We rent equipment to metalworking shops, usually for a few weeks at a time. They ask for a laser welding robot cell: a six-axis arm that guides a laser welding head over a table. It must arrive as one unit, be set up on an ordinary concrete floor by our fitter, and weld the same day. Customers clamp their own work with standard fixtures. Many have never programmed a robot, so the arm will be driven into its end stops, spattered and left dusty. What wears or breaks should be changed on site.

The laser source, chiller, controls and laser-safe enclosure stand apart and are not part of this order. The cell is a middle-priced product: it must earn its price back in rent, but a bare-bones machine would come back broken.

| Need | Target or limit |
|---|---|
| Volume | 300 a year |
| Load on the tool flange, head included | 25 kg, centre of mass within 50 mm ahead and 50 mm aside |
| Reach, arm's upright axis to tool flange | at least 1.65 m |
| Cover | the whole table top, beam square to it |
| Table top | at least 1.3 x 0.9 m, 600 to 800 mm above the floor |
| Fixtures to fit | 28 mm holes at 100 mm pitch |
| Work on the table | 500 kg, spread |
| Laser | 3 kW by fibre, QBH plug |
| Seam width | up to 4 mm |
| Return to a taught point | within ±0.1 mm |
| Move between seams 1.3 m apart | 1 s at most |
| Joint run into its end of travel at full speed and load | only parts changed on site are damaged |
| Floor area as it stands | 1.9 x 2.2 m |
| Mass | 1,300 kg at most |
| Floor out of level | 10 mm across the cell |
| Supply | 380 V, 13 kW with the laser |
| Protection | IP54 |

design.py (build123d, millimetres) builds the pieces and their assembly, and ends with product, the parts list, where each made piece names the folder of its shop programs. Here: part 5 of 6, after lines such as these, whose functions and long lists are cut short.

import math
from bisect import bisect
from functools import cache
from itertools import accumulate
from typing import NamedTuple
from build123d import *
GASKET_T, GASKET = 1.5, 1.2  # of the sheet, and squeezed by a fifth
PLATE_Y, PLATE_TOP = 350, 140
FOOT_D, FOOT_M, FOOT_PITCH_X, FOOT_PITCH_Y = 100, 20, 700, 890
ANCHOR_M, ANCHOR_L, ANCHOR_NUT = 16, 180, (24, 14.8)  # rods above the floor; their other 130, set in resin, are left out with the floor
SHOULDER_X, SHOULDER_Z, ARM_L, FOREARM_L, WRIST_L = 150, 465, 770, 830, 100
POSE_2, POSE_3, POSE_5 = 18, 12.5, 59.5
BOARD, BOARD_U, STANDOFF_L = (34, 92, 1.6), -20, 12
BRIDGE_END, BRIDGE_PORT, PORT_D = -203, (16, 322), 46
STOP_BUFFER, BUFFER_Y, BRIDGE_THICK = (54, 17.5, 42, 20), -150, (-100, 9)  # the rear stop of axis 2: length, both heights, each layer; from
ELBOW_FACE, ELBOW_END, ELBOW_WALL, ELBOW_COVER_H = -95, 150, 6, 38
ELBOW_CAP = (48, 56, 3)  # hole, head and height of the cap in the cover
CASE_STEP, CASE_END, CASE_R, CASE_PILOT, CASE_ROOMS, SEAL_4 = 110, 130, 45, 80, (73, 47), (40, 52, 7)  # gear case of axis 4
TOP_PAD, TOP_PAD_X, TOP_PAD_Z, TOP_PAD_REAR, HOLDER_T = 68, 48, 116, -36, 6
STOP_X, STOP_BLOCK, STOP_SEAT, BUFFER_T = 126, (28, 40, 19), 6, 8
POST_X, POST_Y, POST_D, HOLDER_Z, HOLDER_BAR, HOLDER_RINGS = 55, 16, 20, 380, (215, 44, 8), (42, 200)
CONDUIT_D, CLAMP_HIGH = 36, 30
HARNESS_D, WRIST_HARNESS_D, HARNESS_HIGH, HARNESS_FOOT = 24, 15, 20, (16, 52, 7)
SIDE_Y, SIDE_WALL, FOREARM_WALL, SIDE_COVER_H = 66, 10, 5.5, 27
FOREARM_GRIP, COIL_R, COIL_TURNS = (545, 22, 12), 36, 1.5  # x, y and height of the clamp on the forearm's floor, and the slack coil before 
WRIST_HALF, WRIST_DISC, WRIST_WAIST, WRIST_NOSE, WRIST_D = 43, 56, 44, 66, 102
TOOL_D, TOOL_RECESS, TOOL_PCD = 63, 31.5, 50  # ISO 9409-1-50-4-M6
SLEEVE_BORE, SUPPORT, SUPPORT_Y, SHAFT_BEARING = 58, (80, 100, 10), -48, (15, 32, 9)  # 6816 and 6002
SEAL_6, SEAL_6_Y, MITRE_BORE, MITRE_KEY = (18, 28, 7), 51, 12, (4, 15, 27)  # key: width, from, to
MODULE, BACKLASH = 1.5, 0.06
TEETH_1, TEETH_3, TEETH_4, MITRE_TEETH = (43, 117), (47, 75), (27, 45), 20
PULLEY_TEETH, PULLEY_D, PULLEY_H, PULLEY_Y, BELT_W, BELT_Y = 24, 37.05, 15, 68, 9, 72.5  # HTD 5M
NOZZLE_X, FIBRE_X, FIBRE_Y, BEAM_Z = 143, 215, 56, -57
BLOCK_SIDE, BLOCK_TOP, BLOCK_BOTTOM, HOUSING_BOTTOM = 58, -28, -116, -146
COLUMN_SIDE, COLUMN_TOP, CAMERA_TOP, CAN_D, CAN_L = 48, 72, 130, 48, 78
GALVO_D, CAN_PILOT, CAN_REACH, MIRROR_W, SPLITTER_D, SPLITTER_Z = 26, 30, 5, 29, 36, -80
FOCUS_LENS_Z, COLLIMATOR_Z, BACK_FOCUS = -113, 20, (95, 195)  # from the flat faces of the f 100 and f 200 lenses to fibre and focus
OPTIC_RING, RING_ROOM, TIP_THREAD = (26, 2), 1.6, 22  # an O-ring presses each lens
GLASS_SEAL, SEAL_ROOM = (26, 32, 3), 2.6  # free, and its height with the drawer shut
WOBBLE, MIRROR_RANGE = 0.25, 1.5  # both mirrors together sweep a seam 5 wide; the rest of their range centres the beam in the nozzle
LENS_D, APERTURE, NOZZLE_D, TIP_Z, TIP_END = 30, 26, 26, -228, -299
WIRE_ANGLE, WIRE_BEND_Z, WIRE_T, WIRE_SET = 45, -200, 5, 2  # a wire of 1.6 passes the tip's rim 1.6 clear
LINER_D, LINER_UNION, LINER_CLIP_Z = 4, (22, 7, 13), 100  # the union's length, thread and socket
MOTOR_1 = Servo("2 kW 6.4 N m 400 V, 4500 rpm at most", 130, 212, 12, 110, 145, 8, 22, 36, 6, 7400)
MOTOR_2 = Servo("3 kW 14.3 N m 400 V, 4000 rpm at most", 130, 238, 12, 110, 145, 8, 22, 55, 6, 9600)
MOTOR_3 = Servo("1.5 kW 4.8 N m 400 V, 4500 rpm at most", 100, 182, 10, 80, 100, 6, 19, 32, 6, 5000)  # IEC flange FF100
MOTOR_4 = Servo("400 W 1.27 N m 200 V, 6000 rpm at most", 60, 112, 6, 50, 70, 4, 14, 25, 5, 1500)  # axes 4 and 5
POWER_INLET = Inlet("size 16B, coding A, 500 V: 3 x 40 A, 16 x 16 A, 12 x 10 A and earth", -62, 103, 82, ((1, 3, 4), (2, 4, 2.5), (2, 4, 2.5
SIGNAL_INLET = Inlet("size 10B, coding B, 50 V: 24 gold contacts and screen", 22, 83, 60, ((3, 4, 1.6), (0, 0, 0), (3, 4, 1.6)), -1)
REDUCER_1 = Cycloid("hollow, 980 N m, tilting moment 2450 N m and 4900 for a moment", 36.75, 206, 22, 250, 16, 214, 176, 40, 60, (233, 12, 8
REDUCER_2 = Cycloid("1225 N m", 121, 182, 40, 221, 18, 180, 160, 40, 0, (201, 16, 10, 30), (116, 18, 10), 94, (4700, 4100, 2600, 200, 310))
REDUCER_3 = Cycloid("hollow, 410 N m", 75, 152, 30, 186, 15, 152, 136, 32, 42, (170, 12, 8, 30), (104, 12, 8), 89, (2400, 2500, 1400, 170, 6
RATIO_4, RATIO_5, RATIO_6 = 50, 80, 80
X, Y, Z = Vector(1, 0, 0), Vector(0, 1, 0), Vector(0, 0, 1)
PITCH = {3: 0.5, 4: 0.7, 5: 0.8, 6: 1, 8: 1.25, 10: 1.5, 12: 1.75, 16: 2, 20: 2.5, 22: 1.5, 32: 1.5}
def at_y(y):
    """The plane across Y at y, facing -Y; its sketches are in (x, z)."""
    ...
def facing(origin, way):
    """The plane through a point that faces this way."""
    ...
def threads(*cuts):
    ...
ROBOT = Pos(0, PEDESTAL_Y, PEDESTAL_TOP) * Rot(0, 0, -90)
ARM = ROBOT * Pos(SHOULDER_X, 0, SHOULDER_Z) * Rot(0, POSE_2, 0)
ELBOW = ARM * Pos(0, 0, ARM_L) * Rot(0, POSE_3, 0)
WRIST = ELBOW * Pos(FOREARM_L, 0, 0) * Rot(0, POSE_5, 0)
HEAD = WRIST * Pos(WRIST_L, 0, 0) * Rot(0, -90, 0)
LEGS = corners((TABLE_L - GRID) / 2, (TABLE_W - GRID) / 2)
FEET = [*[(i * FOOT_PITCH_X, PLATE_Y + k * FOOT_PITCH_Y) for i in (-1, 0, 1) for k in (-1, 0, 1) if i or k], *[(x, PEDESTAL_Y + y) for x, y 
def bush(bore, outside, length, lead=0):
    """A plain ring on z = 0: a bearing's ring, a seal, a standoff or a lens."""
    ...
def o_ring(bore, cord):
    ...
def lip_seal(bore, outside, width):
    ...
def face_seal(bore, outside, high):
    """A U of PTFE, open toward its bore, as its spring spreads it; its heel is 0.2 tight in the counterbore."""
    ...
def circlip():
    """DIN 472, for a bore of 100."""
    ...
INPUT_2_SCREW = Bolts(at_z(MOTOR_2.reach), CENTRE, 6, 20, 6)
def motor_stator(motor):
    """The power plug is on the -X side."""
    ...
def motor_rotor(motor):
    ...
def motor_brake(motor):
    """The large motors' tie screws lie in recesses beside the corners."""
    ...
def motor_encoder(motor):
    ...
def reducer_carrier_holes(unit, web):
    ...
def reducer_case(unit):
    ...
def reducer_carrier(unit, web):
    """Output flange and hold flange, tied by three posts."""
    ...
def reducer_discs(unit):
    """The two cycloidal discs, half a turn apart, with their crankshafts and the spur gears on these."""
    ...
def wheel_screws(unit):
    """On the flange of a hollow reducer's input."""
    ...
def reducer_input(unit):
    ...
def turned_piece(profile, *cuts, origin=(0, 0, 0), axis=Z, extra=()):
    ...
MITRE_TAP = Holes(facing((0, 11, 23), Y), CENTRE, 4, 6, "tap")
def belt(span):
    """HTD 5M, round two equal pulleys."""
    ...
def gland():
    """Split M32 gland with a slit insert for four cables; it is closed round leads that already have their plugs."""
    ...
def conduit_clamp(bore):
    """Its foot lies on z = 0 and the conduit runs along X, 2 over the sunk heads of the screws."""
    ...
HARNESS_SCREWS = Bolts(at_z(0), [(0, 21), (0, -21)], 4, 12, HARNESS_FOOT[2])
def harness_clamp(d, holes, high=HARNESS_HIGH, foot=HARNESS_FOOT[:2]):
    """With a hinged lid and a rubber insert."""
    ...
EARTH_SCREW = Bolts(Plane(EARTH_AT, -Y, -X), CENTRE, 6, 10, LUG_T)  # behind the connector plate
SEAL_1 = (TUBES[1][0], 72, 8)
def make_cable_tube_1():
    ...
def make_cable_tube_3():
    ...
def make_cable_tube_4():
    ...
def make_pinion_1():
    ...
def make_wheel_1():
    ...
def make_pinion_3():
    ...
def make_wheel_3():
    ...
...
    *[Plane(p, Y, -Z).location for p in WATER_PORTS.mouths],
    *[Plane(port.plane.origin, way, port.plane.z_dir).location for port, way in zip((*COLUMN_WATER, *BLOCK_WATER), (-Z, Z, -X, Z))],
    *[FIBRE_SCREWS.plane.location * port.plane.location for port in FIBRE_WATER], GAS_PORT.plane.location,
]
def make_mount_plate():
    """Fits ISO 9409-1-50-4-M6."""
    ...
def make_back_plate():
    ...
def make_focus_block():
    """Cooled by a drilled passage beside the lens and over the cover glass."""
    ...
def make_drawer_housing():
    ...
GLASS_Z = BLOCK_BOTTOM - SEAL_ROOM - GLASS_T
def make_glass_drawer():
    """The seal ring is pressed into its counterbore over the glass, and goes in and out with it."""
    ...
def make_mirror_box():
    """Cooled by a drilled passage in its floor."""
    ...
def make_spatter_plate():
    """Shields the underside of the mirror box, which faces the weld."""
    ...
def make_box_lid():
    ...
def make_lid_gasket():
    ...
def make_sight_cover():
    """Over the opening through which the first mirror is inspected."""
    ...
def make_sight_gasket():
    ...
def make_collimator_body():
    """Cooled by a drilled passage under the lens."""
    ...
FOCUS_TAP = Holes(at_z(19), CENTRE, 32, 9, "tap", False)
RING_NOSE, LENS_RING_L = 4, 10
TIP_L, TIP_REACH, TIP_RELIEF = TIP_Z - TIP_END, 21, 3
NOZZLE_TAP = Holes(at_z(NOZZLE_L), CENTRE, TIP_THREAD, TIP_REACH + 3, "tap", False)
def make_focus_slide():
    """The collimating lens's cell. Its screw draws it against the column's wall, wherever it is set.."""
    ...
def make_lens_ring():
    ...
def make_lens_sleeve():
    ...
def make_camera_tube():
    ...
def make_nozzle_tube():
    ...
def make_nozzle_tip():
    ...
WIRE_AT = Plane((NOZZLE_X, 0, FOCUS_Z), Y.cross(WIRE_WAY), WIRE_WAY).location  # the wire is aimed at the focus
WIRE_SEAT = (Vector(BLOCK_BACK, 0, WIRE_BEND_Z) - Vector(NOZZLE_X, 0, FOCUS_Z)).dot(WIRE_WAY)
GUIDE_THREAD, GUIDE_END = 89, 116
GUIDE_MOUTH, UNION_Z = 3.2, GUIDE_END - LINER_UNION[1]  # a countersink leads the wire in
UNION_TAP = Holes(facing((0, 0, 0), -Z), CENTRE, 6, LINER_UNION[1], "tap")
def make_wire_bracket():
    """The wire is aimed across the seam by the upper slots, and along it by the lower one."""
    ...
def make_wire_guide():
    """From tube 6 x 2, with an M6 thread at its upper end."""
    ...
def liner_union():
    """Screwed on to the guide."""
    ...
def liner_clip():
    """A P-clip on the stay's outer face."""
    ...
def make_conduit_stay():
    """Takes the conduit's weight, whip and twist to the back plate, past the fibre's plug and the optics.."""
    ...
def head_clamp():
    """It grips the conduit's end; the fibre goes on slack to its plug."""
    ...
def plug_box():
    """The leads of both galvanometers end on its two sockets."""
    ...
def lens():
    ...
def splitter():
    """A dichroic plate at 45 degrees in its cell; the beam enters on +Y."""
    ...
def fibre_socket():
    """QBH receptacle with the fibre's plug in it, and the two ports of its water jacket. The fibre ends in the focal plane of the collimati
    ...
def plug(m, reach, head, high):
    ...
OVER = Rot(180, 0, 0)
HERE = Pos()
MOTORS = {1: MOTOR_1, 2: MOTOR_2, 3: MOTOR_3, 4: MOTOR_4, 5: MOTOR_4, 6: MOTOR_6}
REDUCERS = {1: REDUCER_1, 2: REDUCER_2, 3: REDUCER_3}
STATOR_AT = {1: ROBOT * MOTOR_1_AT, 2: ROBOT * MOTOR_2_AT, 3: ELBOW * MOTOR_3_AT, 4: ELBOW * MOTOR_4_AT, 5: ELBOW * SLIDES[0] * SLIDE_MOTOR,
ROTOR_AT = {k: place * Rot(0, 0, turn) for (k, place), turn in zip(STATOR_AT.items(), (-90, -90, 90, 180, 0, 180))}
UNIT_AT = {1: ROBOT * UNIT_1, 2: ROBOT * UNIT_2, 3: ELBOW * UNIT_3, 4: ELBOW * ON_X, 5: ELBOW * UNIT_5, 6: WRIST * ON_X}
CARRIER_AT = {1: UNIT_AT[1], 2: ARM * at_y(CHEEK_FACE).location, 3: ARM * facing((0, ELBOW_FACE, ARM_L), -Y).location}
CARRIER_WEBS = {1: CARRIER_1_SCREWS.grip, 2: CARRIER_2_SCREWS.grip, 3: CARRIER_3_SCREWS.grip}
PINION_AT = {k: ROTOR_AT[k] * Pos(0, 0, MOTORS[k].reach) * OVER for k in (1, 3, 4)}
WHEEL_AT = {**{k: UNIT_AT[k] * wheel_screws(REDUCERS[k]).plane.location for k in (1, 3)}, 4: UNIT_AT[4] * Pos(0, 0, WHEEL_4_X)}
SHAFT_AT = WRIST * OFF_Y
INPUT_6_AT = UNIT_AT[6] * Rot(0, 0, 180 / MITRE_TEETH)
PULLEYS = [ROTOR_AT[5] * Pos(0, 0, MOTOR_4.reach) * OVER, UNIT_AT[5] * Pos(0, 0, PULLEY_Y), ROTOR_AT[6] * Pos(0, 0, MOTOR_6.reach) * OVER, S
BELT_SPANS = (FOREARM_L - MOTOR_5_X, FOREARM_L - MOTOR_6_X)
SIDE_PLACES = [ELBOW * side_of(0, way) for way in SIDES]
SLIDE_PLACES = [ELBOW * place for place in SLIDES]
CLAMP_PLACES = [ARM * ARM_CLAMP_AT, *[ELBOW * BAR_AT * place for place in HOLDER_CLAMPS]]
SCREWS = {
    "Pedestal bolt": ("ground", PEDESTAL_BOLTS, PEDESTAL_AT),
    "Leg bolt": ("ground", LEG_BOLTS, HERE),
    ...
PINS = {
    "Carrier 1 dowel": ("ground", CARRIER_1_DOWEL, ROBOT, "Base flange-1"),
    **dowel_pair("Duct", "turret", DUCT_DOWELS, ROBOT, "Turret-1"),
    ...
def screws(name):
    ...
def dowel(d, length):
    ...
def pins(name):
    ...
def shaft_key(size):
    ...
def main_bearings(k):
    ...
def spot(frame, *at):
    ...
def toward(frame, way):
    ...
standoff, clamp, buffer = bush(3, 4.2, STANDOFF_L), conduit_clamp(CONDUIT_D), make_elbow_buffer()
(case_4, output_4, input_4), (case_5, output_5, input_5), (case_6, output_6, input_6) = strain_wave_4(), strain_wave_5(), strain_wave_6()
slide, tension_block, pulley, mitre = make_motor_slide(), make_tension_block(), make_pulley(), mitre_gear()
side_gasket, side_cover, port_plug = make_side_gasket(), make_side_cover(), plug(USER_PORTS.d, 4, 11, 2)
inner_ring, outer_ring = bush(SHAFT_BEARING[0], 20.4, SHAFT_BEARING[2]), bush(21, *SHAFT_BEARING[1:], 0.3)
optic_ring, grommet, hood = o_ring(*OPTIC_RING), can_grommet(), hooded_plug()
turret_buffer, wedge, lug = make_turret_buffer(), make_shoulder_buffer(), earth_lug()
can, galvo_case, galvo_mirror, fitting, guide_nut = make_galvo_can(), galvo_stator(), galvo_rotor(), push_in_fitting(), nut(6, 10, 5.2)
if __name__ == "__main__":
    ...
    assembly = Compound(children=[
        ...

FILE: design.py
        *[place * lug for place in (ROBOT * EARTH_SCREW.plane.location, ARM * ARM_EARTH_SCREW.plane.location)],  # Earth lug
        *screws("Earth screw"),  # Earth screw
        *screws("Base plug"),  # Base plug
        *screws("Grease outlet plug"),  # Grease outlet plug
        ROBOT * make_turret(),  # Turret-1
        ROBOT * Pos(0, 0, TUBE_1_Z) * OVER * make_cable_tube_1(),  # Cable tube 1-1
        UNIT_AT[1] * reducer_case(REDUCER_1),  # Reducer 1 case-1
        CARRIER_AT[1] * reducer_carrier(REDUCER_1, CARRIER_WEBS[1]),  # Reducer 1 carrier-1
        CARRIER_AT[1] * reducer_discs(REDUCER_1),  # Reducer 1 discs-1
        *main_bearings(1),  # Reducer 1 bearing
        UNIT_AT[1] * reducer_input(REDUCER_1),  # Reducer 1 input-1
        UNIT_AT[1] * Pos(0, 0, 0.6) * o_ring(REDUCER_1.pilot + 2, 1.5),  # Reducer 1 O-ring-1
        CARRIER_AT[1] * Pos(0, 0, REDUCER_1.face - 0.6) * o_ring(REDUCER_1.face_ring, 1.5),  # Carrier 1 O-ring-1
        STATOR_AT[1] * motor_stator(MOTORS[1]),  # Motor 1 stator-1
        STATOR_AT[1] * motor_brake(MOTORS[1]),  # Motor 1 brake-1
        STATOR_AT[1] * motor_encoder(MOTORS[1]),  # Motor 1 encoder-1
        ROTOR_AT[1] * motor_rotor(MOTORS[1]),  # Motor 1 rotor-1

        STATOR_AT[1] * Pos(0, 0, -0.6) * o_ring(MOTOR_1.pilot + 2, 1.5),  # Motor 1 O-ring-1
        PINION_AT[1] * make_pinion_1(),  # Pinion 1-1
        WHEEL_AT[1] * make_wheel_1(),  # Wheel 1-1
        UNIT_AT[2] * reducer_case(REDUCER_2),  # Reducer 2 case-1
        CARRIER_AT[2] * reducer_carrier(REDUCER_2, CARRIER_WEBS[2]),  # Reducer 2 carrier-1
        CARRIER_AT[2] * reducer_discs(REDUCER_2),  # Reducer 2 discs-1
        *main_bearings(2),  # Reducer 2 bearing
        UNIT_AT[2] * reducer_input(REDUCER_2),  # Reducer 2 input-1
        UNIT_AT[2] * Pos(0, 0, 0.6) * o_ring(REDUCER_2.pilot + 2, 1.5),  # Reducer 2 O-ring-1
        CARRIER_AT[2] * Pos(0, 0, REDUCER_2.face - 0.6) * o_ring(REDUCER_2.face_ring, 1.5),  # Carrier 2 O-ring-1
        STATOR_AT[2] * motor_stator(MOTORS[2]),  # Motor 2 stator-1
        STATOR_AT[2] * motor_brake(MOTORS[2]),  # Motor 2 brake-1
        STATOR_AT[2] * motor_encoder(MOTORS[2]),  # Motor 2 encoder-1
        ROTOR_AT[2] * motor_rotor(MOTORS[2]),  # Motor 2 rotor-1
        STATOR_AT[2] * Pos(0, 0, -0.6) * o_ring(MOTOR_2.pilot + 2, 1.5),  # Motor 2 O-ring-1
        ROBOT * GLAND_PLACE * make_gland_gasket(),  # Gland gasket-1
        ROBOT * GLAND_PLACE * make_gland_plate(),  # Gland plate-1
        ROBOT * GLAND_PLACE * GLAND_TAP.plane.location * gland(),  # Cable gland-1
        ROBOT * PAD_PLACES[0] * make_shoulder_pad(),  # Shoulder pad-1
        *[ROBOT * PAD_PLACES[1] * at_y(k * STOP_BUFFER[3] / 2).location * wedge for k in (3, 1, -1)],  # Shoulder buffer
        ROBOT * make_cable_duct(),  # Cable duct-1
        ROBOT * facing((SHOULDER_X, BRIDGE_END, SHOULDER_Z), Y).location * make_duct_seal(),  # Duct seal-1
        ROBOT * ZERO_AT * make_zero_plate(),  # Zero plate-1
        ROBOT * DUCT_CLAMP_AT * harness_clamp(HARNESS_D, HARNESS_SCREWS.clear),  # Harness clamp-1
        ARM * HARNESS_AT * harness_clamp(HARNESS_D, ARM_HARNESS_SCREWS.taps, foot=(HARNESS_FOOT[1], HARNESS_D - 2)),  # Arm harness clamp-1
        ROBOT * DUCT_COVER_AT * make_duct_gasket(),  # Duct gasket-1
        ROBOT * DUCT_COVER_AT * make_duct_cover(),  # Duct cover-1
        *screws("Case 1 screw"),  # Case 1 screw
        *screws("Case 2 screw"),  # Case 2 screw
        *screws("Motor 1 screw"),  # Motor 1 screw
        *screws("Motor 2 screw"),  # Motor 2 screw
        *screws("Turret grease plug"),  # Turret grease plug
        *screws("Gland plate screw"),  # Gland plate screw
        *screws("Cheek grease plug"),  # Cheek grease plug
        *screws("Duct clamp screw"),  # Duct clamp screw
        *screws("Zero plate screw"),  # Zero plate screw
        *screws("Duct screw"),  # Duct screw
        *pins("Duct dowel"),  # Duct dowel
        *pins("Duct diamond pin"),  # Duct diamond pin
        *screws("Duct cover screw"),  # Duct cover screw
        *screws("Wheel 1 screw"),  # Wheel 1 screw
        *screws("Pinion 1 screw"),  # Pinion 1 screw
        *screws("Input 2 screw"),  # Input 2 screw
        ARM * make_lower_arm(),  # Lower arm-1
        ARM * WASHER_SEATS[0].plane.location * make_washer_ring_2(),  # Washer ring 2-1
        ARM * WASHER_SEATS[1].plane.location * make_washer_ring_3(),  # Washer ring 3-1
        ARM * facing((0, SEAL_3_Y, ARM_L), Y).location * lip_seal(*SEAL_3),  # Seal 3-1
        ARM * CAP_AT * make_cap_gasket(),  # Cap gasket-1
        ARM * CAP_AT * make_arm_cap(),  # Arm cap-1
        ARM * HATCH_AT * make_arm_gasket(),  # Arm gasket-1
        ARM * HATCH_AT * make_arm_hatch(),  # Arm hatch-1
        *[place * clamp for place in CLAMP_PLACES[:2]],  # Black conduit clamp
        CLAMP_PLACES[2] * conduit_clamp(CONDUIT_D + 1),  # White conduit clamp-1
        *screws("Carrier 2 screw"),  # Carrier 2 screw
        *screws("Carrier 3 screw"),  # Carrier 3 screw
        *pins("Carrier 2 dowel"),  # Carrier 2 dowel
        *pins("Carrier 3 dowel"),  # Carrier 3 dowel
        *screws("Arm earth screw"),  # Arm earth screw
        *screws("Shoulder grease plug"),  # Shoulder grease plug
        *screws("Arm grease plug"),  # Arm grease plug
        *screws("Cap screw"),  # Cap screw
        *screws("Arm hatch screw"),  # Arm hatch screw
        *screws("Harness clamp screw"),  # Harness clamp screw
        *screws("Arm clamp screw"),  # Arm clamp screw
        ELBOW * make_elbow(),  # Elbow-1
        ELBOW * at_y(TUBE_3_Y).location * make_cable_tube_3(),  # Cable tube 3-1
        UNIT_AT[3] * reducer_case(REDUCER_3),  # Reducer 3 case-1
        CARRIER_AT[3] * reducer_carrier(REDUCER_3, CARRIER_WEBS[3]),  # Reducer 3 carrier-1
        CARRIER_AT[3] * reducer_discs(REDUCER_3),  # Reducer 3 discs-1
        *main_bearings(3),  # Reducer 3 bearing
        UNIT_AT[3] * reducer_input(REDUCER_3),  # Reducer 3 input-1
        UNIT_AT[3] * Pos(0, 0, 0.6) * o_ring(REDUCER_3.pilot + 2, 1.5),  # Reducer 3 O-ring-1
        CARRIER_AT[3] * Pos(0, 0, REDUCER_3.face - 0.6) * o_ring(REDUCER_3.face_ring, 1.5),  # Carrier 3 O-ring-1
        STATOR_AT[3] * motor_stator(MOTORS[3]),  # Motor 3 stator-1
        STATOR_AT[3] * motor_brake(MOTORS[3]),  # Motor 3 brake-1
        STATOR_AT[3] * motor_encoder(MOTORS[3]),  # Motor 3 encoder-1
        ROTOR_AT[3] * motor_rotor(MOTORS[3]),  # Motor 3 rotor-1
        STATOR_AT[3] * Pos(0, 0, -0.6) * o_ring(MOTOR_3.pilot + 2, 1.5),  # Motor 3 O-ring-1
        PINION_AT[3] * make_pinion_3(),  # Pinion 3-1
        WHEEL_AT[3] * make_wheel_3(),  # Wheel 3-1
        STATOR_AT[4] * motor_stator(MOTORS[4]),  # Motor 4 stator-1
        STATOR_AT[4] * motor_brake(MOTORS[4]),  # Motor 4 brake-1
        STATOR_AT[4] * motor_encoder(MOTORS[4]),  # Motor 4 encoder-1
        ROTOR_AT[4] * motor_rotor(MOTORS[4]),  # Motor 4 rotor-1
        PINION_AT[4] * make_pinion_4(),  # Pinion 4-1
        WHEEL_AT[4] * make_wheel_4(),  # Wheel 4-1
        STATOR_AT[4] * Pos(0, 0, -0.6) * o_ring(MOTOR_4.pilot + 2, 1.5),  # Motor 4 O-ring-1
        ELBOW * make_gear_case(),  # Gear case-1
        UNIT_AT[4] * Pos(0, 0, SEAL_4_X) * lip_seal(*SEAL_4),  # Seal 4-1
        UNIT_AT[4] * Pos(0, 0, CASE_END + 0.6) * o_ring(CASE_PILOT + 2, 1.5),  # Gear case O-ring-1
        ELBOW * ELBOW_CLAMP_AT * harness_clamp(WRIST_HARNESS_D, HARNESS_SCREWS.clear),  # Elbow clamp-1
        UNIT_AT[4] * case_4,  # Reducer 4 case-1
        UNIT_AT[4] * output_4,  # Reducer 4 output-1
        UNIT_AT[4] * input_4,  # Reducer 4 input-1
        ELBOW * STOP_AT * make_stop_block(),  # Stop block-1
        *[ELBOW * STOP_AT * facing((0, way * STOP_BLOCK[1] / 2, (STOP_BLOCK[2] + STOP_SEAT + 1) / 2), Y * way).location * buffer for way in SIDES],  # Elbow buffer
        ELBOW * VENT_TAP.plane.location * plug(VENT_TAP.d, 8, 18, 4),  # Vent plug-1
        ELBOW * ELBOW_COVER_AT * make_elbow_gasket(),  # Elbow gasket-1
        ELBOW * ELBOW_COVER_AT * make_elbow_cover(),  # Elbow cover-1
        ELBOW * ELBOW_COVER_AT * Pos(0, 0, GASKET + ELBOW_COVER_H) * plug(ELBOW_CAP[0] + 0.4, 8, *ELBOW_CAP[1:]),  # Elbow cap-1
        ELBOW * HOLDER_AT * make_holder_foot(),  # Holder foot-1
        ELBOW * Pos(POST_X, POST_Y, TOP_PAD_Z + HOLDER_T) * make_holder_post(),  # Holder post-1
        ELBOW * BAR_AT * make_holder_bar(),  # Holder bar-1
        *screws("Case 3 screw"),  # Case 3 screw
        *screws("Case 4 screw"),  # Case 4 screw
        *screws("Motor 3 screw"),  # Motor 3 screw
        *screws("Motor 4 screw"),  # Motor 4 screw
        *screws("Gear case screw"),  # Gear case screw
        *screws("Case grease plug"),  # Case grease plug
        *screws("Access plug"),  # Access plug
        *screws("Elbow clamp screw"),  # Elbow clamp screw
        *screws("Elbow grease plug"),  # Elbow grease plug
        *screws("Stop block screw"),  # Stop block screw
        *screws("Elbow cover screw"),  # Elbow cover screw
        *screws("Holder screw"),  # Holder screw
        *screws("Holder clamp screw"),  # Holder clamp screw
        *screws("Wheel 3 screw"),  # Wheel 3 screw
        *screws("Pinion 3 screw"),  # Pinion 3 screw
        *screws("Wheel 4 screw"),  # Wheel 4 screw
        *screws("Pinion 4 screw"),  # Pinion 4 screw
        UNIT_AT[4] * make_forearm_hub(),  # Forearm hub-1
        UNIT_AT[4] * Pos(0, 0, TUBE_4_X) * OVER * make_cable_tube_4(),  # Cable tube 4-1
        ELBOW * make_forearm(),  # Forearm-1
        ELBOW * FOREARM_CLAMP_AT * harness_clamp(WRIST_HARNESS_D, FOREARM_CLAMP_SCREWS.taps, FOREARM_GRIP[2]),  # Forearm clamp-1
        STATOR_AT[5] * motor_stator(MOTORS[5]),  # Motor 5 stator-1
        STATOR_AT[5] * motor_brake(MOTORS[5]),  # Motor 5 brake-1
        STATOR_AT[5] * motor_encoder(MOTORS[5]),  # Motor 5 encoder-1
        ROTOR_AT[5] * motor_rotor(MOTORS[5]),  # Motor 5 rotor-1
        STATOR_AT[6] * motor_stator(MOTORS[6]),  # Motor 6 stator-1
        STATOR_AT[6] * motor_brake(MOTORS[6]),  # Motor 6 brake-1
        STATOR_AT[6] * motor_encoder(MOTORS[6]),  # Motor 6 encoder-1
        ROTOR_AT[6] * motor_rotor(MOTORS[6]),  # Motor 6 rotor-1
        *[place * slide for place in SLIDE_PLACES],  # Motor slide
        *[place * tension_block for place in SLIDE_PLACES],  # Tension block
        *[place * pulley for place in PULLEYS],  # Pulley
        SLIDE_PLACES[0] * Pos(0, 0, BELT_Y - SIDE_Y) * belt(BELT_SPANS[0]),  # Belt 5-1
        SLIDE_PLACES[1] * Pos(0, 0, BELT_Y - SIDE_Y) * belt(BELT_SPANS[1]),  # Belt 6-1
        UNIT_AT[5] * case_5,  # Reducer 5 case-1
        WRIST * ON_Y * output_5,  # Reducer 5 output-1
        UNIT_AT[5] * input_5,  # Reducer 5 input-1
        WRIST * ON_Y * Pos(0, 0, OUTPUT_5_Y + 0.6) * o_ring(OUTPUT_5_RING, 1.5),  # Output 5 O-ring-1
        SHAFT_AT * Pos(0, 0, -SUPPORT_Y) * bush(SUPPORT[0], 87, SUPPORT[2]),  # Support inner ring-1
        SHAFT_AT * Pos(0, 0, -SUPPORT_Y) * bush(87.6, *SUPPORT[1:], 0.4),  # Support outer ring-1
        ELBOW * CIRCLIP_GROOVE.plane.location * circlip(),  # Circlip-1
        *[place * side_gasket for place in SIDE_PLACES],  # Side gasket
        *[place * side_cover for place in SIDE_PLACES],  # Side cover
        ELBOW * TOP_HATCH_AT * make_top_gasket(),  # Top gasket-1
        ELBOW * TOP_HATCH_AT * make_top_hatch(),  # Top hatch-1
        *[ELBOW * TOP_HATCH_AT * Pos(p) * port_plug for p in USER_PORTS.mouths],  # Port plug
        *screws("Hub screw"),  # Hub screw
        *screws("Ring screw"),  # Ring screw
        *pins("Hub dowel"),  # Hub dowel
        *pins("Ring dowel"),  # Ring dowel
        *screws("Forearm clamp screw"),  # Forearm clamp screw
        *screws("Case 5 screw"),  # Case 5 screw
        *screws("Motor 5 screw"),  # Motor 5 screw
        *screws("Slide 5 screw"),  # Slide 5 screw
        *screws("Tensioner 5 screw"),  # Tensioner 5 screw
        *screws("Jack 5 screw"),  # Jack 5 screw
        *screws("Motor 6 screw"),  # Motor 6 screw
        *screws("Slide 6 screw"),  # Slide 6 screw
        *screws("Tensioner 6 screw"),  # Tensioner 6 screw
        *screws("Jack 6 screw"),  # Jack 6 screw
        *screws("Left cover screw"),  # Left cover screw
        *screws("Right cover screw"),  # Right cover screw
        *screws("Cover plug"),  # Cover plug
        *screws("Top hatch screw"),  # Top hatch screw
        *screws("Pulley 1 screw"),  # Pulley 1 screw
        *screws("Pulley 2 screw"),  # Pulley 2 screw
        *screws("Pulley 3 screw"),  # Pulley 3 screw
        *screws("Pulley 4 screw"),  # Pulley 4 screw
        WRIST * make_wrist_body(),  # Wrist body-1
        WRIST * ON_Y * facing((0, 0, WEB_5), -Z).location * make_washer_ring_5(),  # Washer ring 5-1
        SHAFT_AT * make_support_sleeve(),  # Support sleeve-1
        SHAFT_AT * Pos(0, 0, SHAFT_BEARINGS[0]) * inner_ring,  # Shaft inner ring-1
        SHAFT_AT * Pos(0, 0, SHAFT_BEARINGS[0]) * outer_ring,  # Shaft outer ring-1
        SHAFT_AT * Pos(0, 0, SHAFT_BEARINGS[1]) * bush(SHAFT_BEARING[0], 20.4, SHAFT_BEARING[2]),  # Sealed inner ring-1
        SHAFT_AT * Pos(0, 0, SHAFT_BEARINGS[1]) * bush(21, *SHAFT_BEARING[1:], 0.3),  # Sealed outer ring-1
        SHAFT_AT * make_cross_shaft(),  # Cross shaft-1
        SHAFT_AT * shaft_key(SHAFT_KEYS[0]),  # Shaft key-1
        SHAFT_AT * shaft_key(SHAFT_KEYS[1]),  # Mitre key-1
        SHAFT_AT * Pos(0, 0, SEAL_6_Y + SEAL_6[2]) * OVER * lip_seal(*SEAL_6),  # Seal 6-1
        SHAFT_AT * Pos(0, 0, SLEEVE_RING_Y) * o_ring(*SLEEVE_RING),  # Sleeve O-ring-1
        *[place * mitre for place in (SHAFT_AT, INPUT_6_AT)],  # Mitre gear
        UNIT_AT[6] * case_6,  # Reducer 6 case-1
        UNIT_AT[6] * output_6,  # Reducer 6 output-1
        INPUT_6_AT * input_6,  # Reducer 6 input-1
        UNIT_AT[6] * Pos(0, 0, WRIST_NOSE + 0.6) * o_ring(CASE_6_PILOT + 2, 1.5),  # Case 6 O-ring-1
        UNIT_AT[6] * make_wrist_ring(),  # Wrist ring-1
        UNIT_AT[6] * make_tool_flange(),  # Tool flange-1
        HEAD * Pos(TOOL_PCD / 2, 0, -9) * dowel(6, 14),  # Tool dowel-1
        *screws("Mitre 1 screw"),  # Mitre 1 screw
        *screws("Mitre 2 screw"),  # Mitre 2 screw
        *screws("Output 5 screw"),  # Output 5 screw
        *screws("Sleeve screw"),  # Sleeve screw
        *screws("Wrist grease plug"),  # Wrist grease plug
        *pins("Output 5 dowel"),  # Output 5 dowel
        *pins("Output 6 dowel"),  # Output 6 dowel
        *screws("Case 6 screw"),  # Case 6 screw
        *screws("Tool flange screw"),  # Tool flange screw
        HEAD * make_mount_plate(),  # Mount plate-1
        HEAD * make_back_plate(),  # Back plate-1
        HEAD * make_focus_block(),  # Focus block-1
        HEAD * make_drawer_housing(),  # Drawer housing-1
        HEAD * make_glass_drawer(),  # Glass drawer-1
        HEAD * make_mirror_box(),  # Mirror box-1
        HEAD * make_collimator_body(),  # Collimator body-1
        HEAD * make_wire_bracket(),  # Wire bracket-1
        HEAD * LID_SCREWS.plane.location * make_lid_gasket(),  # Lid gasket-1
        HEAD * LID_SCREWS.plane.location * make_box_lid(),  # Box lid-1
        HEAD * SIGHT_AT * make_sight_gasket(),  # Sight gasket-1
        HEAD * SIGHT_AT * make_sight_cover(),  # Sight cover-1
        HEAD * Pos(NOZZLE_X, 0, FOCUS_LENS_Z) * lens(),  # Focus lens-1
        HEAD * Pos(NOZZLE_X, 0, SPLITTER_Z) * splitter(),  # Beam splitter-1
        HEAD * Pos(NOZZLE_X, 0, BLOCK_TOP) * make_camera_tube(),  # Camera tube-1
        HEAD * Pos(NOZZLE_X, 0, CAMERA_TOP - 58) * turned_piece([(0, 0), (7.97, 0), (7.97, 60), (0, 60)]),  # Camera-1
        HEAD * Pos(NOZZLE_X, 0, GLASS_Z) * turned_piece([(0, 0), (LENS_D / 2, 0), (LENS_D / 2, GLASS_T), (0, GLASS_T)]),  # Cover glass-1
        HEAD * Pos(NOZZLE_X, 0, GLASS_Z + GLASS_T) * face_seal(*GLASS_SEAL),  # Glass seal-1
        *[HEAD * place * Pos(0, 0, LENS_T + RING_ROOM / 2) * optic_ring for place in (Pos(NOZZLE_X, 0, FOCUS_LENS_Z), COLLIMATOR_AT)],  # Glass O-ring
        HEAD * NOZZLE_SCREWS.plane.location * make_nozzle_tube(),  # Nozzle tube-1
        HEAD * Pos(NOZZLE_X, 0, TIP_Z) * OVER * make_nozzle_tip(),  # Nozzle tip-1
        *[HEAD * place * can for place in CANS],  # Galvo can
        *[HEAD * place * Pos(0, 0, CAN_L) * grommet for place in CANS],  # Can grommet
        *[HEAD * place * galvo_case for place in GALVOS],  # Galvo stator
        *[HEAD * place * galvo_mirror for place in GALVOS],  # Galvo mirror
        HEAD * COLLIMATOR_AT * make_focus_slide(),  # Focus slide-1
        HEAD * COLLIMATOR_AT * Pos(0, 0, LENS_T) * OVER * lens(),  # Collimator lens-1
        HEAD * COLLIMATOR_AT * Pos(0, 0, LENS_T + RING_ROOM) * make_lens_ring(),  # Lens ring-1
        HEAD * Pos(NOZZLE_X, 0, SLEEVE_Z) * make_lens_sleeve(),  # Lens sleeve-1
        HEAD * FIBRE_SCREWS.plane.location * fibre_socket(),  # Fibre socket-1
        *[HEAD * place * fitting for place in FITTINGS],  # Hose fitting
        HEAD * WIRE_AT * make_wire_guide(),  # Wire guide-1
        *[HEAD * WIRE_AT * Pos(0, 0, z) * guide_nut for z in (WIRE_SEAT - 5.2, WIRE_SEAT + WIRE_T)],  # Guide nut
        HEAD * WIRE_AT * Pos(0, 0, UNION_Z) * liner_union(),  # Liner union-1
        HEAD * make_conduit_stay(),  # Conduit stay-1
        HEAD * head_clamp(),  # Head conduit clamp-1
        HEAD * LINER_CLIP_AT * liner_clip(),  # Liner clip-1
        HEAD * plug_box(),  # Plug box-1
        *[HEAD * place * hood for place in HOODS],  # Wobble plug
        HEAD * make_spatter_plate(),  # Spatter plate-1
        *screws("Mount screw"),  # Mount screw
        *screws("Back plate screw"),  # Back plate screw
        *screws("Focus block screw"),  # Focus block screw
        *screws("Camera tube screw"),  # Camera tube screw
        *screws("Camera screw"),  # Camera screw
        *screws("Splitter screw"),  # Splitter screw
        *screws("Mirror box screw"),  # Mirror box screw
        *screws("Lid screw"),  # Lid screw
        *screws("Sight cover screw"),  # Sight cover screw
        *screws("Water plug"),  # Water plug
        *screws("Galvo 1 screw"),  # Galvo 1 screw
        *screws("Galvo 2 screw"),  # Galvo 2 screw
        *screws("Can 1 screw"),  # Can 1 screw
        *screws("Can 2 screw"),  # Can 2 screw
        *screws("Collimator screw"),  # Collimator screw
        *screws("Focus screw"),  # Focus screw
        *screws("Fibre socket screw"),  # Fibre socket screw
        *screws("Housing screw"),  # Housing screw
        *screws("Drawer screw"),  # Drawer screw
        *screws("Nozzle screw"),  # Nozzle screw
        *screws("Wire bracket screw"),  # Wire bracket screw
        *screws("Stay screw"),  # Stay screw
        *screws("Head clamp screw"),  # Head clamp screw
        *screws("Liner clip screw"),  # Liner clip screw
        *screws("Plug box screw"),  # Plug box screw
        *screws("Spatter plate screw"),  # Spatter plate screw
        *pins("Box dowel"),  # Box dowel
        *pins("Box diamond pin"),  # Box diamond pin
        *pins("Splitter pin"),  # Splitter pin
        *pins("Can 1 dowel"),  # Can 1 dowel
        *pins("Can 2 dowel"),  # Can 2 dowel
        *pins("Galvo 1 pin"),  # Galvo 1 pin
        *pins("Galvo 2 pin"),  # Galvo 2 pin
    ])

    # ------------------------------------------------------------ pieces

    WHITE, GREY, BLACK, SILVER, AMBER = "#f0efe4 paint", "#525255 paint", "black paint", "aluminium", "#e3a94a rubber"
    S235, S355, CAST, AL, SHEET, NBR = "mild steel S235", "structural steel S355", "aluminium A356", "aluminium 6061-T6", "aluminium 5052-H32", "rubber NBR"

    def made(material, finish, *names):
        return {name: {"folder": name.lower().replace(" ", "_"), "material": material, "finish": finish} for name in names}

    def bought(name, grams, finish="steel", material="steel", **more):
        return {"bought": name, "grams": round(grams, 1), "finish": finish, "material": material, **more}

    def male(d, z0, z1, pitch=None):
        return [{"male": True, "d": d, "pitch": pitch or PITCH[d], "from": [0, 0, z0], "to": [0, 0, z1]}]

    def locating_pin(d, length):
        return bought(f"locating pin {d} x {length}, shank p6, diamond head, hardened and ground", d * d * length / 190)

    def servo_pieces(k):
        name = f"AC servo motor {MOTORS[k].rating} with shaft seal, 24 V brake and 17 bit absolute encoder, axis {k}"
        return {f"Motor {k} {part}": bought(name, share * MOTORS[k].grams, finish) for part, share, finish in (("stator", 0.56, BLACK), ("rotor", 0.22, "steel"), ("brake", 0.17, BLACK), ("encoder", 0.05, BLACK))}

    def cycloid_pieces(k):
        unit = REDUCERS[k]
        name = f"cycloidal reducer, {unit.rating}, ratio {unit.ratio}"
        parts = {f"Reducer {k} {part}": bought(name, grams) for part, grams in zip(("case", "carrier", "discs", "bearing", "input"), unit.grams)}
        parts[f"Reducer {k} carrier"]["threads"] = threads(reducer_carrier_holes(unit, CARRIER_WEBS[k]).taps)
        if unit.bore:
            parts[f"Reducer {k} input"]["threads"] = threads(wheel_screws(unit).taps)
        rings = {"Reducer": unit.pilot + 2, "Carrier": unit.face_ring, "Motor": MOTORS[k].pilot + 2}
        return {**parts, **{f"{place} {k} O-ring": {"bought": f"ORING {bore}x1.5"} for place, bore in rings.items()}}

    def wave_pieces(k, size, ratio, grams, joint):
        name = f"high-torque strain wave reducer with crossed roller bearing, {size}, ratio {ratio}"
        return {f"Reducer {k} case": bought(name, 0.56 * grams, "blackened steel"), f"Reducer {k} output": bought(name, 0.28 * grams, threads=threads(joint.taps)), f"Reducer {k} input": bought(name, 0.16 * grams)}

    GALVO = "galvanometer servo motor 26, 15 V 20 W, with position sensor and mirror for a 20 mm beam"
    pieces = {
        **made(S235, GREY, "Base plate", "Pedestal foot", "Pedestal wall", "Pedestal top", "Leg tube", "Leg plug"),
        **made(S355, "#525255 steel", "Table top", "Long apron", "Short apron", "Long rib", "Cross rib", "Corner pad"),
        **made("cast iron", WHITE, "Base", "Base flange"),
        **made("ductile iron", WHITE, "Turret"),
        **made(CAST, WHITE, "Cable duct", "Duct cover", "Lower arm", "Elbow", "Elbow cover", "Forearm", "Side cover", "Wrist body"),  # the foundry ages them to T6 before they are machined
        **made(SHEET, WHITE, "Connector plate", "Zero plate", "Arm cap", "Arm hatch", "Top hatch"),
        **made(SHEET, BLACK, "Gland plate"),
        **made(AL, WHITE, "Forearm hub", "Wrist ring"),
        **made(S235, WHITE, "Stop block", "Holder foot", "Holder post", "Holder bar", "Wire bracket"),
        **made(S355, WHITE, "Turret stop"),
        **made("wear steel 450 HB", "blackened steel", "Washer ring 2", "Washer ring 3", "Washer ring 5"),
        **made(NBR, "black rubber", "Connector gasket", "Gland gasket", "Duct gasket", "Arm gasket", "Cap gasket", "Elbow gasket", "Side gasket", "Top gasket", "Lid gasket", "Sight gasket"),
        **made("felt", "grey felt", "Duct seal"),
        **made("rubber", AMBER, "Turret buffer", "Shoulder pad", "Shoulder buffer", "Elbow buffer"),  # urethane of 90 Shore A
        **made("acetal (POM)", "white plastic", "Cable tube 4"),
        **made("case-hardening steel 16MnCr5", "steel", "Pinion 1", "Wheel 1", "Pinion 3", "Wheel 3", "Pinion 4", "Wheel 4"),
        **made("steel C45", "blackened steel", "Cross shaft", "Tool flange", "Tension block"),
        **made(SHEET, SILVER, "Box lid", "Sight cover", "Spatter plate"),
        **made("aluminium 7075-T6", SILVER, "Support sleeve", "Pulley"),
        **made(AL, SILVER, "Cable tube 1", "Cable tube 3", "Gear case", "Motor slide", "Mount plate", "Back plate", "Conduit stay", "Focus block", "Drawer housing", "Glass drawer", "Mirror box", "Collimator body", "Focus slide", "Lens ring", "Lens sleeve", "Galvo can", "Camera tube", "Nozzle tube"),
        **made("copper", "copper", "Nozzle tip", "Wire guide"),
        **made("FR4", "green plastic", "Battery board"),
        **{name: {"bought": f"{joint.kind} M{joint.m}x{joint.length}"} for name, (_, joint, *_) in SCREWS.items()},
        **{name: locating_pin(joint.d, joint.length) if joint.diamond else {"bought": f"ISO2338 {joint.d}x{joint.length}"} for name, (_, joint, *_) in PINS.items()},

        **{f"{place} O-ring": {"bought": f"ORING {bore}x1.5"} for place, bore in (("Motor 4", MOTOR_4.pilot + 2), ("Gear case", CASE_PILOT + 2), ("Output 5", OUTPUT_5_RING), ("Sleeve", SLEEVE_RING[0]), ("Case 6", CASE_6_PILOT + 2))},
        **{name: piece for k in MOTORS for name, piece in servo_pieces(k).items()},
        **{name: piece for k in REDUCERS for name, piece in cycloid_pieces(k).items()},
        **wave_pieces(4, "hollow, size 32", RATIO_4, 3600, HUB_SCREWS),
        **wave_pieces(5, "size 25", RATIO_5, 1500, OUTPUT_5_SCREWS),
        **wave_pieces(6, "size 20", RATIO_6, 1050, TOOL_FLANGE_SCREWS),
        "Levelling foot": bought(f"levelling foot M{FOOT_M} x {FOOT_D}, 20 kN", 1600, "zinc steel", threads=male(FOOT_M, 46, PLATE_TOP)),
        "Foot nut": {"bought": f"ISO4035 M{FOOT_M}"},
        "Anchor rod": bought(f"resin anchor rod M{ANCHOR_M} for concrete, grade 8.8", 410, "zinc steel", threads=male(ANCHOR_M, 0, ANCHOR_L)),
        "Anchor nut": {"bought": f"ISO4032 M{ANCHOR_M}"},
        "Base dowel": {"bought": "ISO2338 8x24"},
        "Diamond pin": locating_pin(8, 24),
        "Earth lug": bought("ring cable lug M6, angled, for 4 mm2", 3, "zinc steel", "copper"),
        "Tool dowel": {"bought": "ISO2338 6x14"},
        "Standoff": {"bought": f"STANDOFF M3x{STANDOFF_L}"},
        "Guide nut": {"bought": "ISO4032 M6"},
        "Glass O-ring": {"bought": "ORING {}x{}".format(*OPTIC_RING)},
        "Shaft inner ring": {"bought": "BEARING 6002"},
        "Shaft outer ring": {"bought": "BEARING 6002"},
        "Sealed inner ring": bought("ball bearing 6002-2RS, greased for life", 9),
        "Sealed outer ring": bought("ball bearing 6002-2RS, greased for life", 22),
        "Support inner ring": bought("ball bearing 6816-2RS", 55),
        "Support outer ring": bought("ball bearing 6816-2RS", 95),
        "Circlip": bought("circlip DIN 472 100 x 3", 34, "blackened steel", "spring steel", flexible=True),
        "Shaft key": bought("parallel key DIN 6885 A 5 x 5 x 12", 2),
        "Mitre key": bought("parallel key DIN 6885 A 4 x 4 x 12", 1),
        "Mitre gear": bought(f"mitre gear, module {MODULE}, {MITRE_TEETH} teeth, bore 12 with keyway, hardened", 45, threads=threads(MITRE_TAP)),
        **{f"Seal {k}": bought("shaft seal DIN 3760 A {} x {} x {}".format(*size), size[1] / 3, "black rubber", rubber) for k, size, rubber in ((1, SEAL_1, NBR), (3, SEAL_3, NBR), (4, SEAL_4, NBR), (6, SEAL_6, "rubber FKM"))},
        **{f"Belt {k}": bought(f"toothed belt HTD {2 * span + 5 * PULLEY_TEETH}-5M-{BELT_W}", span / 10, "black rubber", "rubber CR") for k, span in zip((5, 6), BELT_SPANS)},
        "Harness socket": bought(f"heavy-duty socket, {POWER_INLET.rating}; two levers, earthed frame, strain relief", 260, "grey paint", "aluminium"),
        "Encoder socket": bought(f"heavy-duty socket, {SIGNAL_INLET.rating}; two levers, earthed frame, strain relief", 190, "grey paint", "aluminium"),
        "Battery pack": bought("lithium thionyl chloride battery 3.6 V 2.6 Ah in holder with fuse", 32, "black plastic", "ABS"),
        "Cable gland": bought("split cable gland M32 x 1.5 with slit four-hole insert", 40, "light grey plastic", "PA6", threads=male(32, 0, -8)),
        "Black conduit clamp": bought(f"hinged conduit clamp {CONDUIT_D} with gripping rib, black", 40, "black plastic", "PA6"),
        "White conduit clamp": bought(f"hinged conduit guide {CONDUIT_D}, sliding, white", 40, "white plastic", "PA6"),
        "Head conduit clamp": bought(f"hinged conduit holder {CONDUIT_D} with gripping rib and side foot, black", 45, "black paint", "aluminium"),
        "Liner union": bought(f"push-in union, female M6, tube {LINER_D}", 8, "chrome", "brass", threads=threads(UNION_TAP)),
        "Liner clip": bought(f"P-clip {LINER_D}", 1, "black plastic", "PA6"),
        "Plug box": bought("screened junction box with two D-sub 9 sockets and two cable glands", 45, SILVER, "aluminium"),
        "Wobble plug": bought("D-sub 9 plug in hood, with jack screws", 18, "black plastic", "ABS"),
        "Drawer screw": bought(f"knurled thumb screw M{DRAWER_SCREWS.m} x {DRAWER_SCREWS.length} with hexagon socket", 4, "chrome", "stainless steel 304", threads=male(DRAWER_SCREWS.m, 0, -DRAWER_SCREWS.length)),
        "Harness clamp": bought(f"hinged cable clamp {HARNESS_D} with rubber insert", 14, "black plastic", "PA6"),
        "Arm harness clamp": bought(f"hinged cable clamp {HARNESS_D} with rubber insert and M4 threaded bushes in line", 18, "black plastic", "PA6", threads=threads(ARM_HARNESS_SCREWS.taps)),
        "Elbow clamp": bought(f"hinged cable clamp {WRIST_HARNESS_D} with rubber insert", 12, "black plastic", "PA6"),
        "Forearm clamp": bought(f"hinged cable clamp {WRIST_HARNESS_D} with rubber insert and M4 threaded bushes", 14, "black plastic", "PA6", threads=threads(FOREARM_CLAMP_SCREWS.taps)),
        "Can grommet": bought("push-in cable grommet 8, for cable 4", 1, "black rubber", NBR),
        "Vent plug": bought("breather plug M12", 3, "black plastic", "PA6", threads=male(VENT_TAP.d, 0, -8)),
        "Elbow cap": bought(f"push-in blanking cap for a hole of {ELBOW_CAP[0]}", 25, "black rubber", NBR),
        "Port plug": bought("blanking plug M6", 1, "black plastic", "PA6", threads=male(USER_PORTS.d, 0, -4)),
        "Hose fitting": bought("push-in elbow fitting M5, hose 6", 6, "chrome", "brass", threads=male(5, 0, -3.5)),
        "Collimator lens": bought("collimating lens 30, f 100, fused silica, coated for 1080 nm", 10, "clear", "glass"),
        "Focus lens": bought("focusing lens 30, f 200, fused silica, coated for 1080 nm", 10, "clear", "glass"),
        "Cover glass": bought("cover glass 30 x 5, fused silica", 8, "clear", "glass"),
        "Glass seal": bought("spring-energised face seal {} x {} x {}".format(*GLASS_SEAL), 2, "white plastic", "PTFE", flexible=True),
        "Beam splitter": bought("dichroic mirror 1080 nm at 45 degrees, in cell 36", 50, "black paint", "aluminium"),
        "Camera": bought("pencil camera 16 x 60, 12 V 1 W", 25, "chrome", "aluminium"),
        "Galvo stator": bought(GALVO, 170, "black paint"),
        "Galvo mirror": bought(GALVO, 15, "chrome"),
        "Fibre socket": bought("QBH fibre receptacle with plug, 3 kW, water-cooled", 380, "chrome", threads=threads(*FIBRE_WATER)),
    }
    pieces["Water plug"].update(material="stainless steel 316", finish="steel")  # A4, as it stands in the laser's cooling water
    pieces["Motor 2 rotor"]["threads"] = threads(INPUT_2_SCREW.taps)
    pieces["Nozzle tip"]["threads"] = male(TIP_THREAD, -TIP_RELIEF, -TIP_REACH)
    pieces["Wire guide"]["threads"] = male(6, GUIDE_THREAD, GUIDE_END)
    pieces["Nozzle tube"]["threads"] = threads(NOZZLE_TAP)
    pieces["Focus slide"]["threads"] = threads(FOCUS_TAP, FOCUS_SCREW.taps)
    pieces["Lens ring"]["threads"] = male(FOCUS_TAP.d, RING_NOSE, LENS_RING_L)
    pieces["Reducer 4 case"]["threads"] = threads(GEAR_CASE_TAPS)

    # ------------------------------------------------------------ bodies and joints

    def copies(name, *numbers):
        return [f"{name}-{k}" for k in numbers or range(1, len(SCREWS[name][1].spots) * len(SCREWS[name][2:]) + 1)]

    def pin_copies(name):
        return each(name, len(PINS[name][1].spots))

    def one(*names):
        return [f"{name}-1" for name in names]

    def each(name, count):
        return copies(name, *range(1, count + 1))

    def motor_case(k):
        return one(f"Motor {k} stator", f"Motor {k} brake", f"Motor {k} encoder")

    def fixed_side(k):
        return [*one(f"Reducer {k} case"), *each(f"Reducer {k} bearing", 2)]

    def carrier_side(k):
        return one(f"Reducer {k} carrier", f"Reducer {k} discs")

    bodies = {
        "ground": [*one("Base plate", "Base", "Base flange", "Seal 1", "Carrier 1 O-ring", "Turret stop"), *each("Turret buffer", 2), *carrier_side(1)],
        "turret": [*one("Turret", "Cable tube 1", "Reducer 1 O-ring", "Reducer 2 O-ring", "Motor 1 O-ring", "Motor 2 O-ring", "Gland gasket", "Gland plate", "Cable gland"),
                   *one("Cable duct", "Duct seal", "Zero plate", "Harness clamp", "Duct gasket", "Duct cover", "Shoulder pad"), *each("Shoulder buffer", 3), *fixed_side(1), *fixed_side(2), *motor_case(1), *motor_case(2)],
        "lower arm": [*one("Lower arm", "Seal 3", "Cap gasket", "Arm cap", "Arm gasket", "Arm hatch", "Black conduit clamp", "Carrier 2 O-ring", "Carrier 3 O-ring"),
                      *one("Washer ring 2", "Washer ring 3", "Arm harness clamp"), "Earth lug-2", *carrier_side(2), *carrier_side(3)],
        "elbow": [*one("Elbow", "Cable tube 3", "Reducer 3 O-ring", "Motor 3 O-ring", "Reducer 4 case", "Stop block", "Vent plug", "Elbow gasket", "Elbow cover", "Holder foot", "Holder post", "Holder bar", "White conduit clamp"),
                  *one("Gear case", "Seal 4", "Gear case O-ring", "Motor 4 O-ring", "Elbow clamp", "Elbow cap"), "Black conduit clamp-2", *each("Elbow buffer", 2), *fixed_side(3), *motor_case(3), *motor_case(4)],
        "forearm": [*one("Forearm", "Forearm hub", "Cable tube 4", "Reducer 4 output", "Reducer 5 case", "Belt 5", "Belt 6", "Support outer ring", "Circlip", "Forearm clamp", "Top gasket", "Top hatch"), *motor_case(5), *motor_case(6),
                    *[copy for name in ("Motor slide", "Tension block", "Side gasket", "Side cover") for copy in each(name, 2)], *each("Port plug", 6)],
        "wrist": [*one("Wrist body", "Washer ring 5", "Support sleeve", "Support inner ring", "Reducer 5 output", "Reducer 6 case", "Wrist ring", "Seal 6", "Sleeve O-ring", "Output 5 O-ring", "Case 6 O-ring"),
                  *one("Shaft outer ring", "Sealed outer ring")],
        "head": [*one("Tool flange", "Reducer 6 output", "Tool dowel", "Mount plate", "Back plate", "Focus block", "Drawer housing", "Glass drawer", "Mirror box", "Lid gasket", "Box lid", "Collimator body", "Wire bracket", "Focus lens", "Beam splitter",
                      "Camera tube", "Camera", "Cover glass", "Glass seal", "Nozzle tube", "Nozzle tip", "Focus slide", "Collimator lens", "Lens ring", "Lens sleeve", "Fibre socket", "Wire guide", "Sight gasket", "Sight cover"),
                 *each("Glass O-ring", 2), *each("Galvo can", 2), *each("Can grommet", 2), *each("Galvo stator", 2), *each("Hose fitting", len(FITTINGS)), *each("Guide nut", 2),
                 *one("Liner union", "Conduit stay", "Head conduit clamp", "Liner clip", "Plug box", "Spatter plate"), *each("Wobble plug", 2)],
        **{f"rotor {k}": one(f"Motor {k} rotor", f"Pinion {k}") for k in (1, 3, 4)},
        **{f"input {k}": one(f"Reducer {k} input", f"Wheel {k}") for k in (1, 3, 4)},
        "rotor 2": one("Motor 2 rotor", "Reducer 2 input"),
        "rotor 5": ["Motor 5 rotor-1", "Pulley-1"],
        "input 5": ["Reducer 5 input-1", "Pulley-2"],
        "rotor 6": ["Motor 6 rotor-1", "Pulley-3"],
        "cross shaft": [*one("Cross shaft", "Shaft key", "Mitre key", "Mitre gear", "Shaft inner ring", "Sealed inner ring"), "Pulley-4"],
        "input 6": ["Reducer 6 input-1", "Mitre gear-2"],
        "mirror 1": ["Galvo mirror-1"],
        "mirror 2": ["Galvo mirror-2"],
    }
    for name, (body, *_) in SCREWS.items():
        bodies[body] += copies(name)
    for name, (body, *_) in PINS.items():
        bodies[body] += pin_copies(name)

    def hinge(name, on, moves, frame, axis=Z, travel=None):
        return {"name": name, "type": "hinge", "on": on, "moves": moves, "at": spot(frame, 0, 0, 0), "axis": toward(frame, axis), **({"range": travel} if travel else {})}

    joints = [
        hinge("axis 1", "ground", "turret", ROBOT, Z, [-170, 170]),
        hinge("axis 2", "turret", "lower arm", ARM, -Y, [-160 + POSE_2, 77 + POSE_2]),
        hinge("axis 3", "lower arm", "elbow", ELBOW, -Y, [-85 + POSE_3, 165 + POSE_3]),
        hinge("axis 4", "elbow", "forearm", ELBOW, X, [-190, 190]),
        hinge("axis 5", "forearm", "wrist", WRIST, Y, [-130 - POSE_5, 130 - POSE_5]),
        hinge("axis 6", "wrist", "head", UNIT_AT[6] * Pos(0, 0, OUTPUT_6_X), Z, [-360, 360]),
        *[hinge(f"rotor {k}", on, f"rotor {k}", ROTOR_AT[k]) for k, on in zip(MOTORS, ("turret", "turret", "elbow", "elbow", "forearm", "forearm"))],
        *[hinge(f"input {k}", on, f"input {k}", UNIT_AT[k]) for k, on in ((1, "turret"), (3, "elbow"), (4, "elbow"), (5, "forearm"), (6, "wrist"))],
        hinge("cross shaft", "wrist", "cross shaft", SHAFT_AT),
        *[hinge(f"wobble {k + 1}", "head", f"mirror {k + 1}", HEAD * place, Z, [-MIRROR_RANGE, MIRROR_RANGE]) for k, place in enumerate(GALVOS)],
    ]

    def geared(follows, drive, ratio, between, **more):
        return {"follows": follows, "drive": drive, "ratio": ratio, "between": between, **more}

    couples = [
        *[geared(f"input {k}", f"axis {k}", way * REDUCERS[k].ratio, one(f"Reducer {k} input", f"Reducer {k} carrier"), unit=True) for k, way in ((1, 1), (3, -1))],
        geared("rotor 2", "axis 2", REDUCER_2.ratio, one("Reducer 2 input", "Reducer 2 carrier"), unit=True),
        *[geared(f"input {k}", f"axis {k}", -ratio, one(f"Reducer {k} input", f"Reducer {k} output"), unit=True) for k, ratio in ((4, RATIO_4), (5, RATIO_5), (6, RATIO_6))],
        *[geared(f"rotor {k}", f"input {k}", -wheel / pinion, one(f"Pinion {k}", f"Wheel {k}")) for k, (pinion, wheel) in ((1, TEETH_1), (3, TEETH_3), (4, TEETH_4))],
        geared("cross shaft", "input 6", -1, each("Mitre gear", 2)),  # its belt also runs when axis 5 moves
        {"follows": "rotor 5", "drive": "input 5", "between": copies("Pulley", 1, 2), "belt": "Belt 5-1"},
        {"follows": "rotor 6", "drive": "cross shaft", "between": copies("Pulley", 3, 4), "belt": "Belt 6-1"},
    ]

    RATINGS = {1: (510, 1500, 220), 2: (1225, 3000, 180), 3: (410, 1000, 200), 4: (50, 150, 360), 5: (50, 150, 360), 6: (30, 90, 410)}
    drives = [
        *[{"joint": f"axis {k}", "by": one(f"Motor {k} stator", f"Motor {k} rotor"), "rated": rated, "peak": peak, "speed": speed, "brake": True, **({"with": "axis 5"} if k == 6 else {})} for k, (rated, peak, speed) in RATINGS.items()],
        *[{"joint": f"wobble {k}", "by": [f"Galvo stator-{k}", f"Galvo mirror-{k}"], "rated": 0.04, "peak": 0.2, "speed": 2200} for k in (1, 2)],
    ]

    joins = [
        *[[wall, other, "weld"] for k, wall in enumerate(each("Pedestal wall", 4)) for other in ("Pedestal foot-1", "Pedestal top-1", f"Pedestal wall-{(k + 1) % 4 + 1}")],
        *[[f"Leg plug-{k + end}", f"Leg tube-{k}", "weld"] for k in range(1, 5) for end in (0, 4)],
        *[[plate, "Table top-1", "weld"] for plate in (*each("Long apron", 2), *each("Short apron", 2), *each("Long rib", 2), *each("Cross rib", 4))],
        *[[plate, apron, "weld"] for plate in (*each("Short apron", 2), *each("Cross rib", 4)) for apron in each("Long apron", 2)],
        *[[plate, apron, "weld"] for plate in each("Long rib", 2) for apron in each("Short apron", 2)],
        *[[f"Corner pad-{k + 1}", apron, "weld"] for k, (x, y) in enumerate(LEGS) for apron in (f"Long apron-{1 + (y > 0)}", f"Short apron-{1 + (x < 0)}")],
        ["Holder post-1", "Holder foot-1", "weld"], ["Holder bar-1", "Holder post-1", "weld"],
        *[[pin, "Pedestal top-1", "press"] for pin in one("Base dowel", "Diamond pin")],
        *[[post, "Connector plate-1", "press"] for post in each("Standoff", 4)],
        *[[pin, seat, "press"] for name, (*_, seat) in PINS.items() for pin in pin_copies(name)],
        *[[*one(inner, outer), "press"] for inner, outer in (("Seal 1", "Base flange"), ("Seal 3", "Lower arm"), ("Seal 4", "Gear case"), ("Seal 6", "Support sleeve"), ("Glass seal", "Glass drawer"),
                                                           ("Support inner ring", "Support sleeve"), ("Tool dowel", "Mount plate"), ("Elbow cap", "Elbow cover"))],
        *[[f"Can grommet-{k}", f"Galvo can-{k}", "press"] for k in (1, 2)],
        *[[hood, "Plug box-1", "press"] for hood in each("Wobble plug", 2)],
        ["Cable tube 1-1", "Turret-1", "glue"], ["Cable tube 3-1", "Elbow-1", "glue"],  # retaining compound, which also seals them
        *[[f"{bearing} {side} ring-1", seat, "press"] for side, seat in (("inner", "Cross shaft-1"), ("outer", "Support sleeve-1")) for bearing in ("Shaft", "Sealed")],
        ["Circlip-1", "Forearm-1", "snap"],
        ["Duct seal-1", "Cable duct-1", "glue"],
        *[[pad, "Turret-1", "glue"] for pad in ("Shoulder pad-1", *each("Shoulder buffer", 3))],
        *[[pad, "Turret stop-1", "glue"] for pad in each("Turret buffer", 2)],
        *[[pad, "Stop block-1", "glue"] for pad in each("Elbow buffer", 2)],
    ]

    # ------------------------------------------------------------ order of assembly

    def put(what, frame=None, way=Z, travel=60):
        what = [what if what[0] == "@" or what[-2] == "-" else f"{what}-1"] if isinstance(what, str) else what
        return {"put": what, **({"from": toward(frame, way), "travel": travel} if frame else {})}

    def drive_in(name, clear=10):
        _, joint, place, *_ = SCREWS[name]
        return put(copies(name), place, joint.plane.z_dir, joint.length + joint.sunk + clear)

    def plug_in(name):
        """One plug in each of two opposite faces."""
        _, joint, *places = SCREWS[name]
        return [put(copy, place, joint.plane.z_dir, joint.length + 4) for copy, place in zip(copies(name), places)]

    def press_in(name):
        _, joint, place, _ = PINS[name]
        return put(pin_copies(name), place, joint.plane.z_dir, joint.deep + 3)

    def steer(what, frame, *moves):
        return {"put": [what] if isinstance(what, str) else what, "path": [[round(move.length * v, 3) for v in toward(frame, move)] for move in moves]}

    def group(name, *steps):
        return {"group": name, "steps": list(steps)}

    def motor_unit(k):
        return put([*motor_case(k), f"Motor {k} rotor-1"])

    def reducer_unit(k):
        return [*fixed_side(k), *carrier_side(k), f"Reducer {k} input-1"] if k in REDUCERS else one(f"Reducer {k} case", f"Reducer {k} output", f"Reducer {k} input")

    def geared_motor(k):
        return group(f"motor {k}", motor_unit(k), put(f"Motor {k} O-ring", STATOR_AT[k], Z, 45), put(f"Pinion {k}", STATOR_AT[k], Z, 35), drive_in(f"Pinion {k} screw"))

    def geared_reducer(k):
        return group(f"reducer {k}", put(reducer_unit(k)), put(f"Reducer {k} O-ring", UNIT_AT[k], -Z), put(f"Carrier {k} O-ring", UNIT_AT[k], Z, 10),
                     put(f"Wheel {k}", WHEEL_AT[k], Z, 10), drive_in(f"Wheel {k} screw"))

    def belt_drive(k):
        n, place = k - 4, SLIDE_PLACES[k - 5]
        return [
            put(f"Pulley-{2 * n}", place, Z, 20), drive_in(f"Pulley {2 * n} screw", 5),
            group(f"motor {k}", motor_unit(k), put(f"Motor slide-{n}", place, Z, 30), drive_in(f"Motor {k} screw", 2), put(f"Pulley-{2 * n - 1}", place, Z, 20), drive_in(f"Pulley {2 * n - 1} screw")),
            put(f"@motor {k}", place, Z, 125), drive_in(f"Slide {k} screw"), put(f"Tension block-{n}", place, Z, 10), drive_in(f"Tensioner {k} screw"), drive_in(f"Jack {k} screw", 2),
            {"put": [f"Belt {k}-1"], "in_place": "wound"},  # an endless belt, laid over both pulleys and then tensioned by the jack screw
        ]

    def galvo(k):
        place = HEAD * CANS[k - 1]
        return [group(f"galvo {k}", put(f"Galvo can-{k}"), press_in(f"Galvo {k} pin"), put([f"Galvo stator-{k}", f"Galvo mirror-{k}"], place, -Z, 70), drive_in(f"Galvo {k} screw"), put(f"Can grommet-{k}", place, Z, 15)),
                press_in(f"Can {k} dowel"), put(f"@galvo {k}", place, Z, 45), drive_in(f"Can {k} screw")]

    order = [
        put("Base plate"), put(each("Foot nut", len(FEET)), HERE, -Z, 10), put(each("Levelling foot", len(FEET)), HERE, -Z, 35),
        group("pedestal", put("Pedestal foot"), *[put(wall, HERE) for wall in each("Pedestal wall", 4)], put("Pedestal top", HERE), put(one("Base dowel", "Diamond pin"), HERE, Z, 15)),
        put("@pedestal", HERE), drive_in("Pedestal bolt"),
        put(copies("Anchor nut", 1, 2, 3, 4), HERE, -Z, 10), put(each("Anchor rod", 4), HERE, Z, ANCHOR_L), put(copies("Anchor nut", 5, 6, 7, 8), HERE, Z, 25),
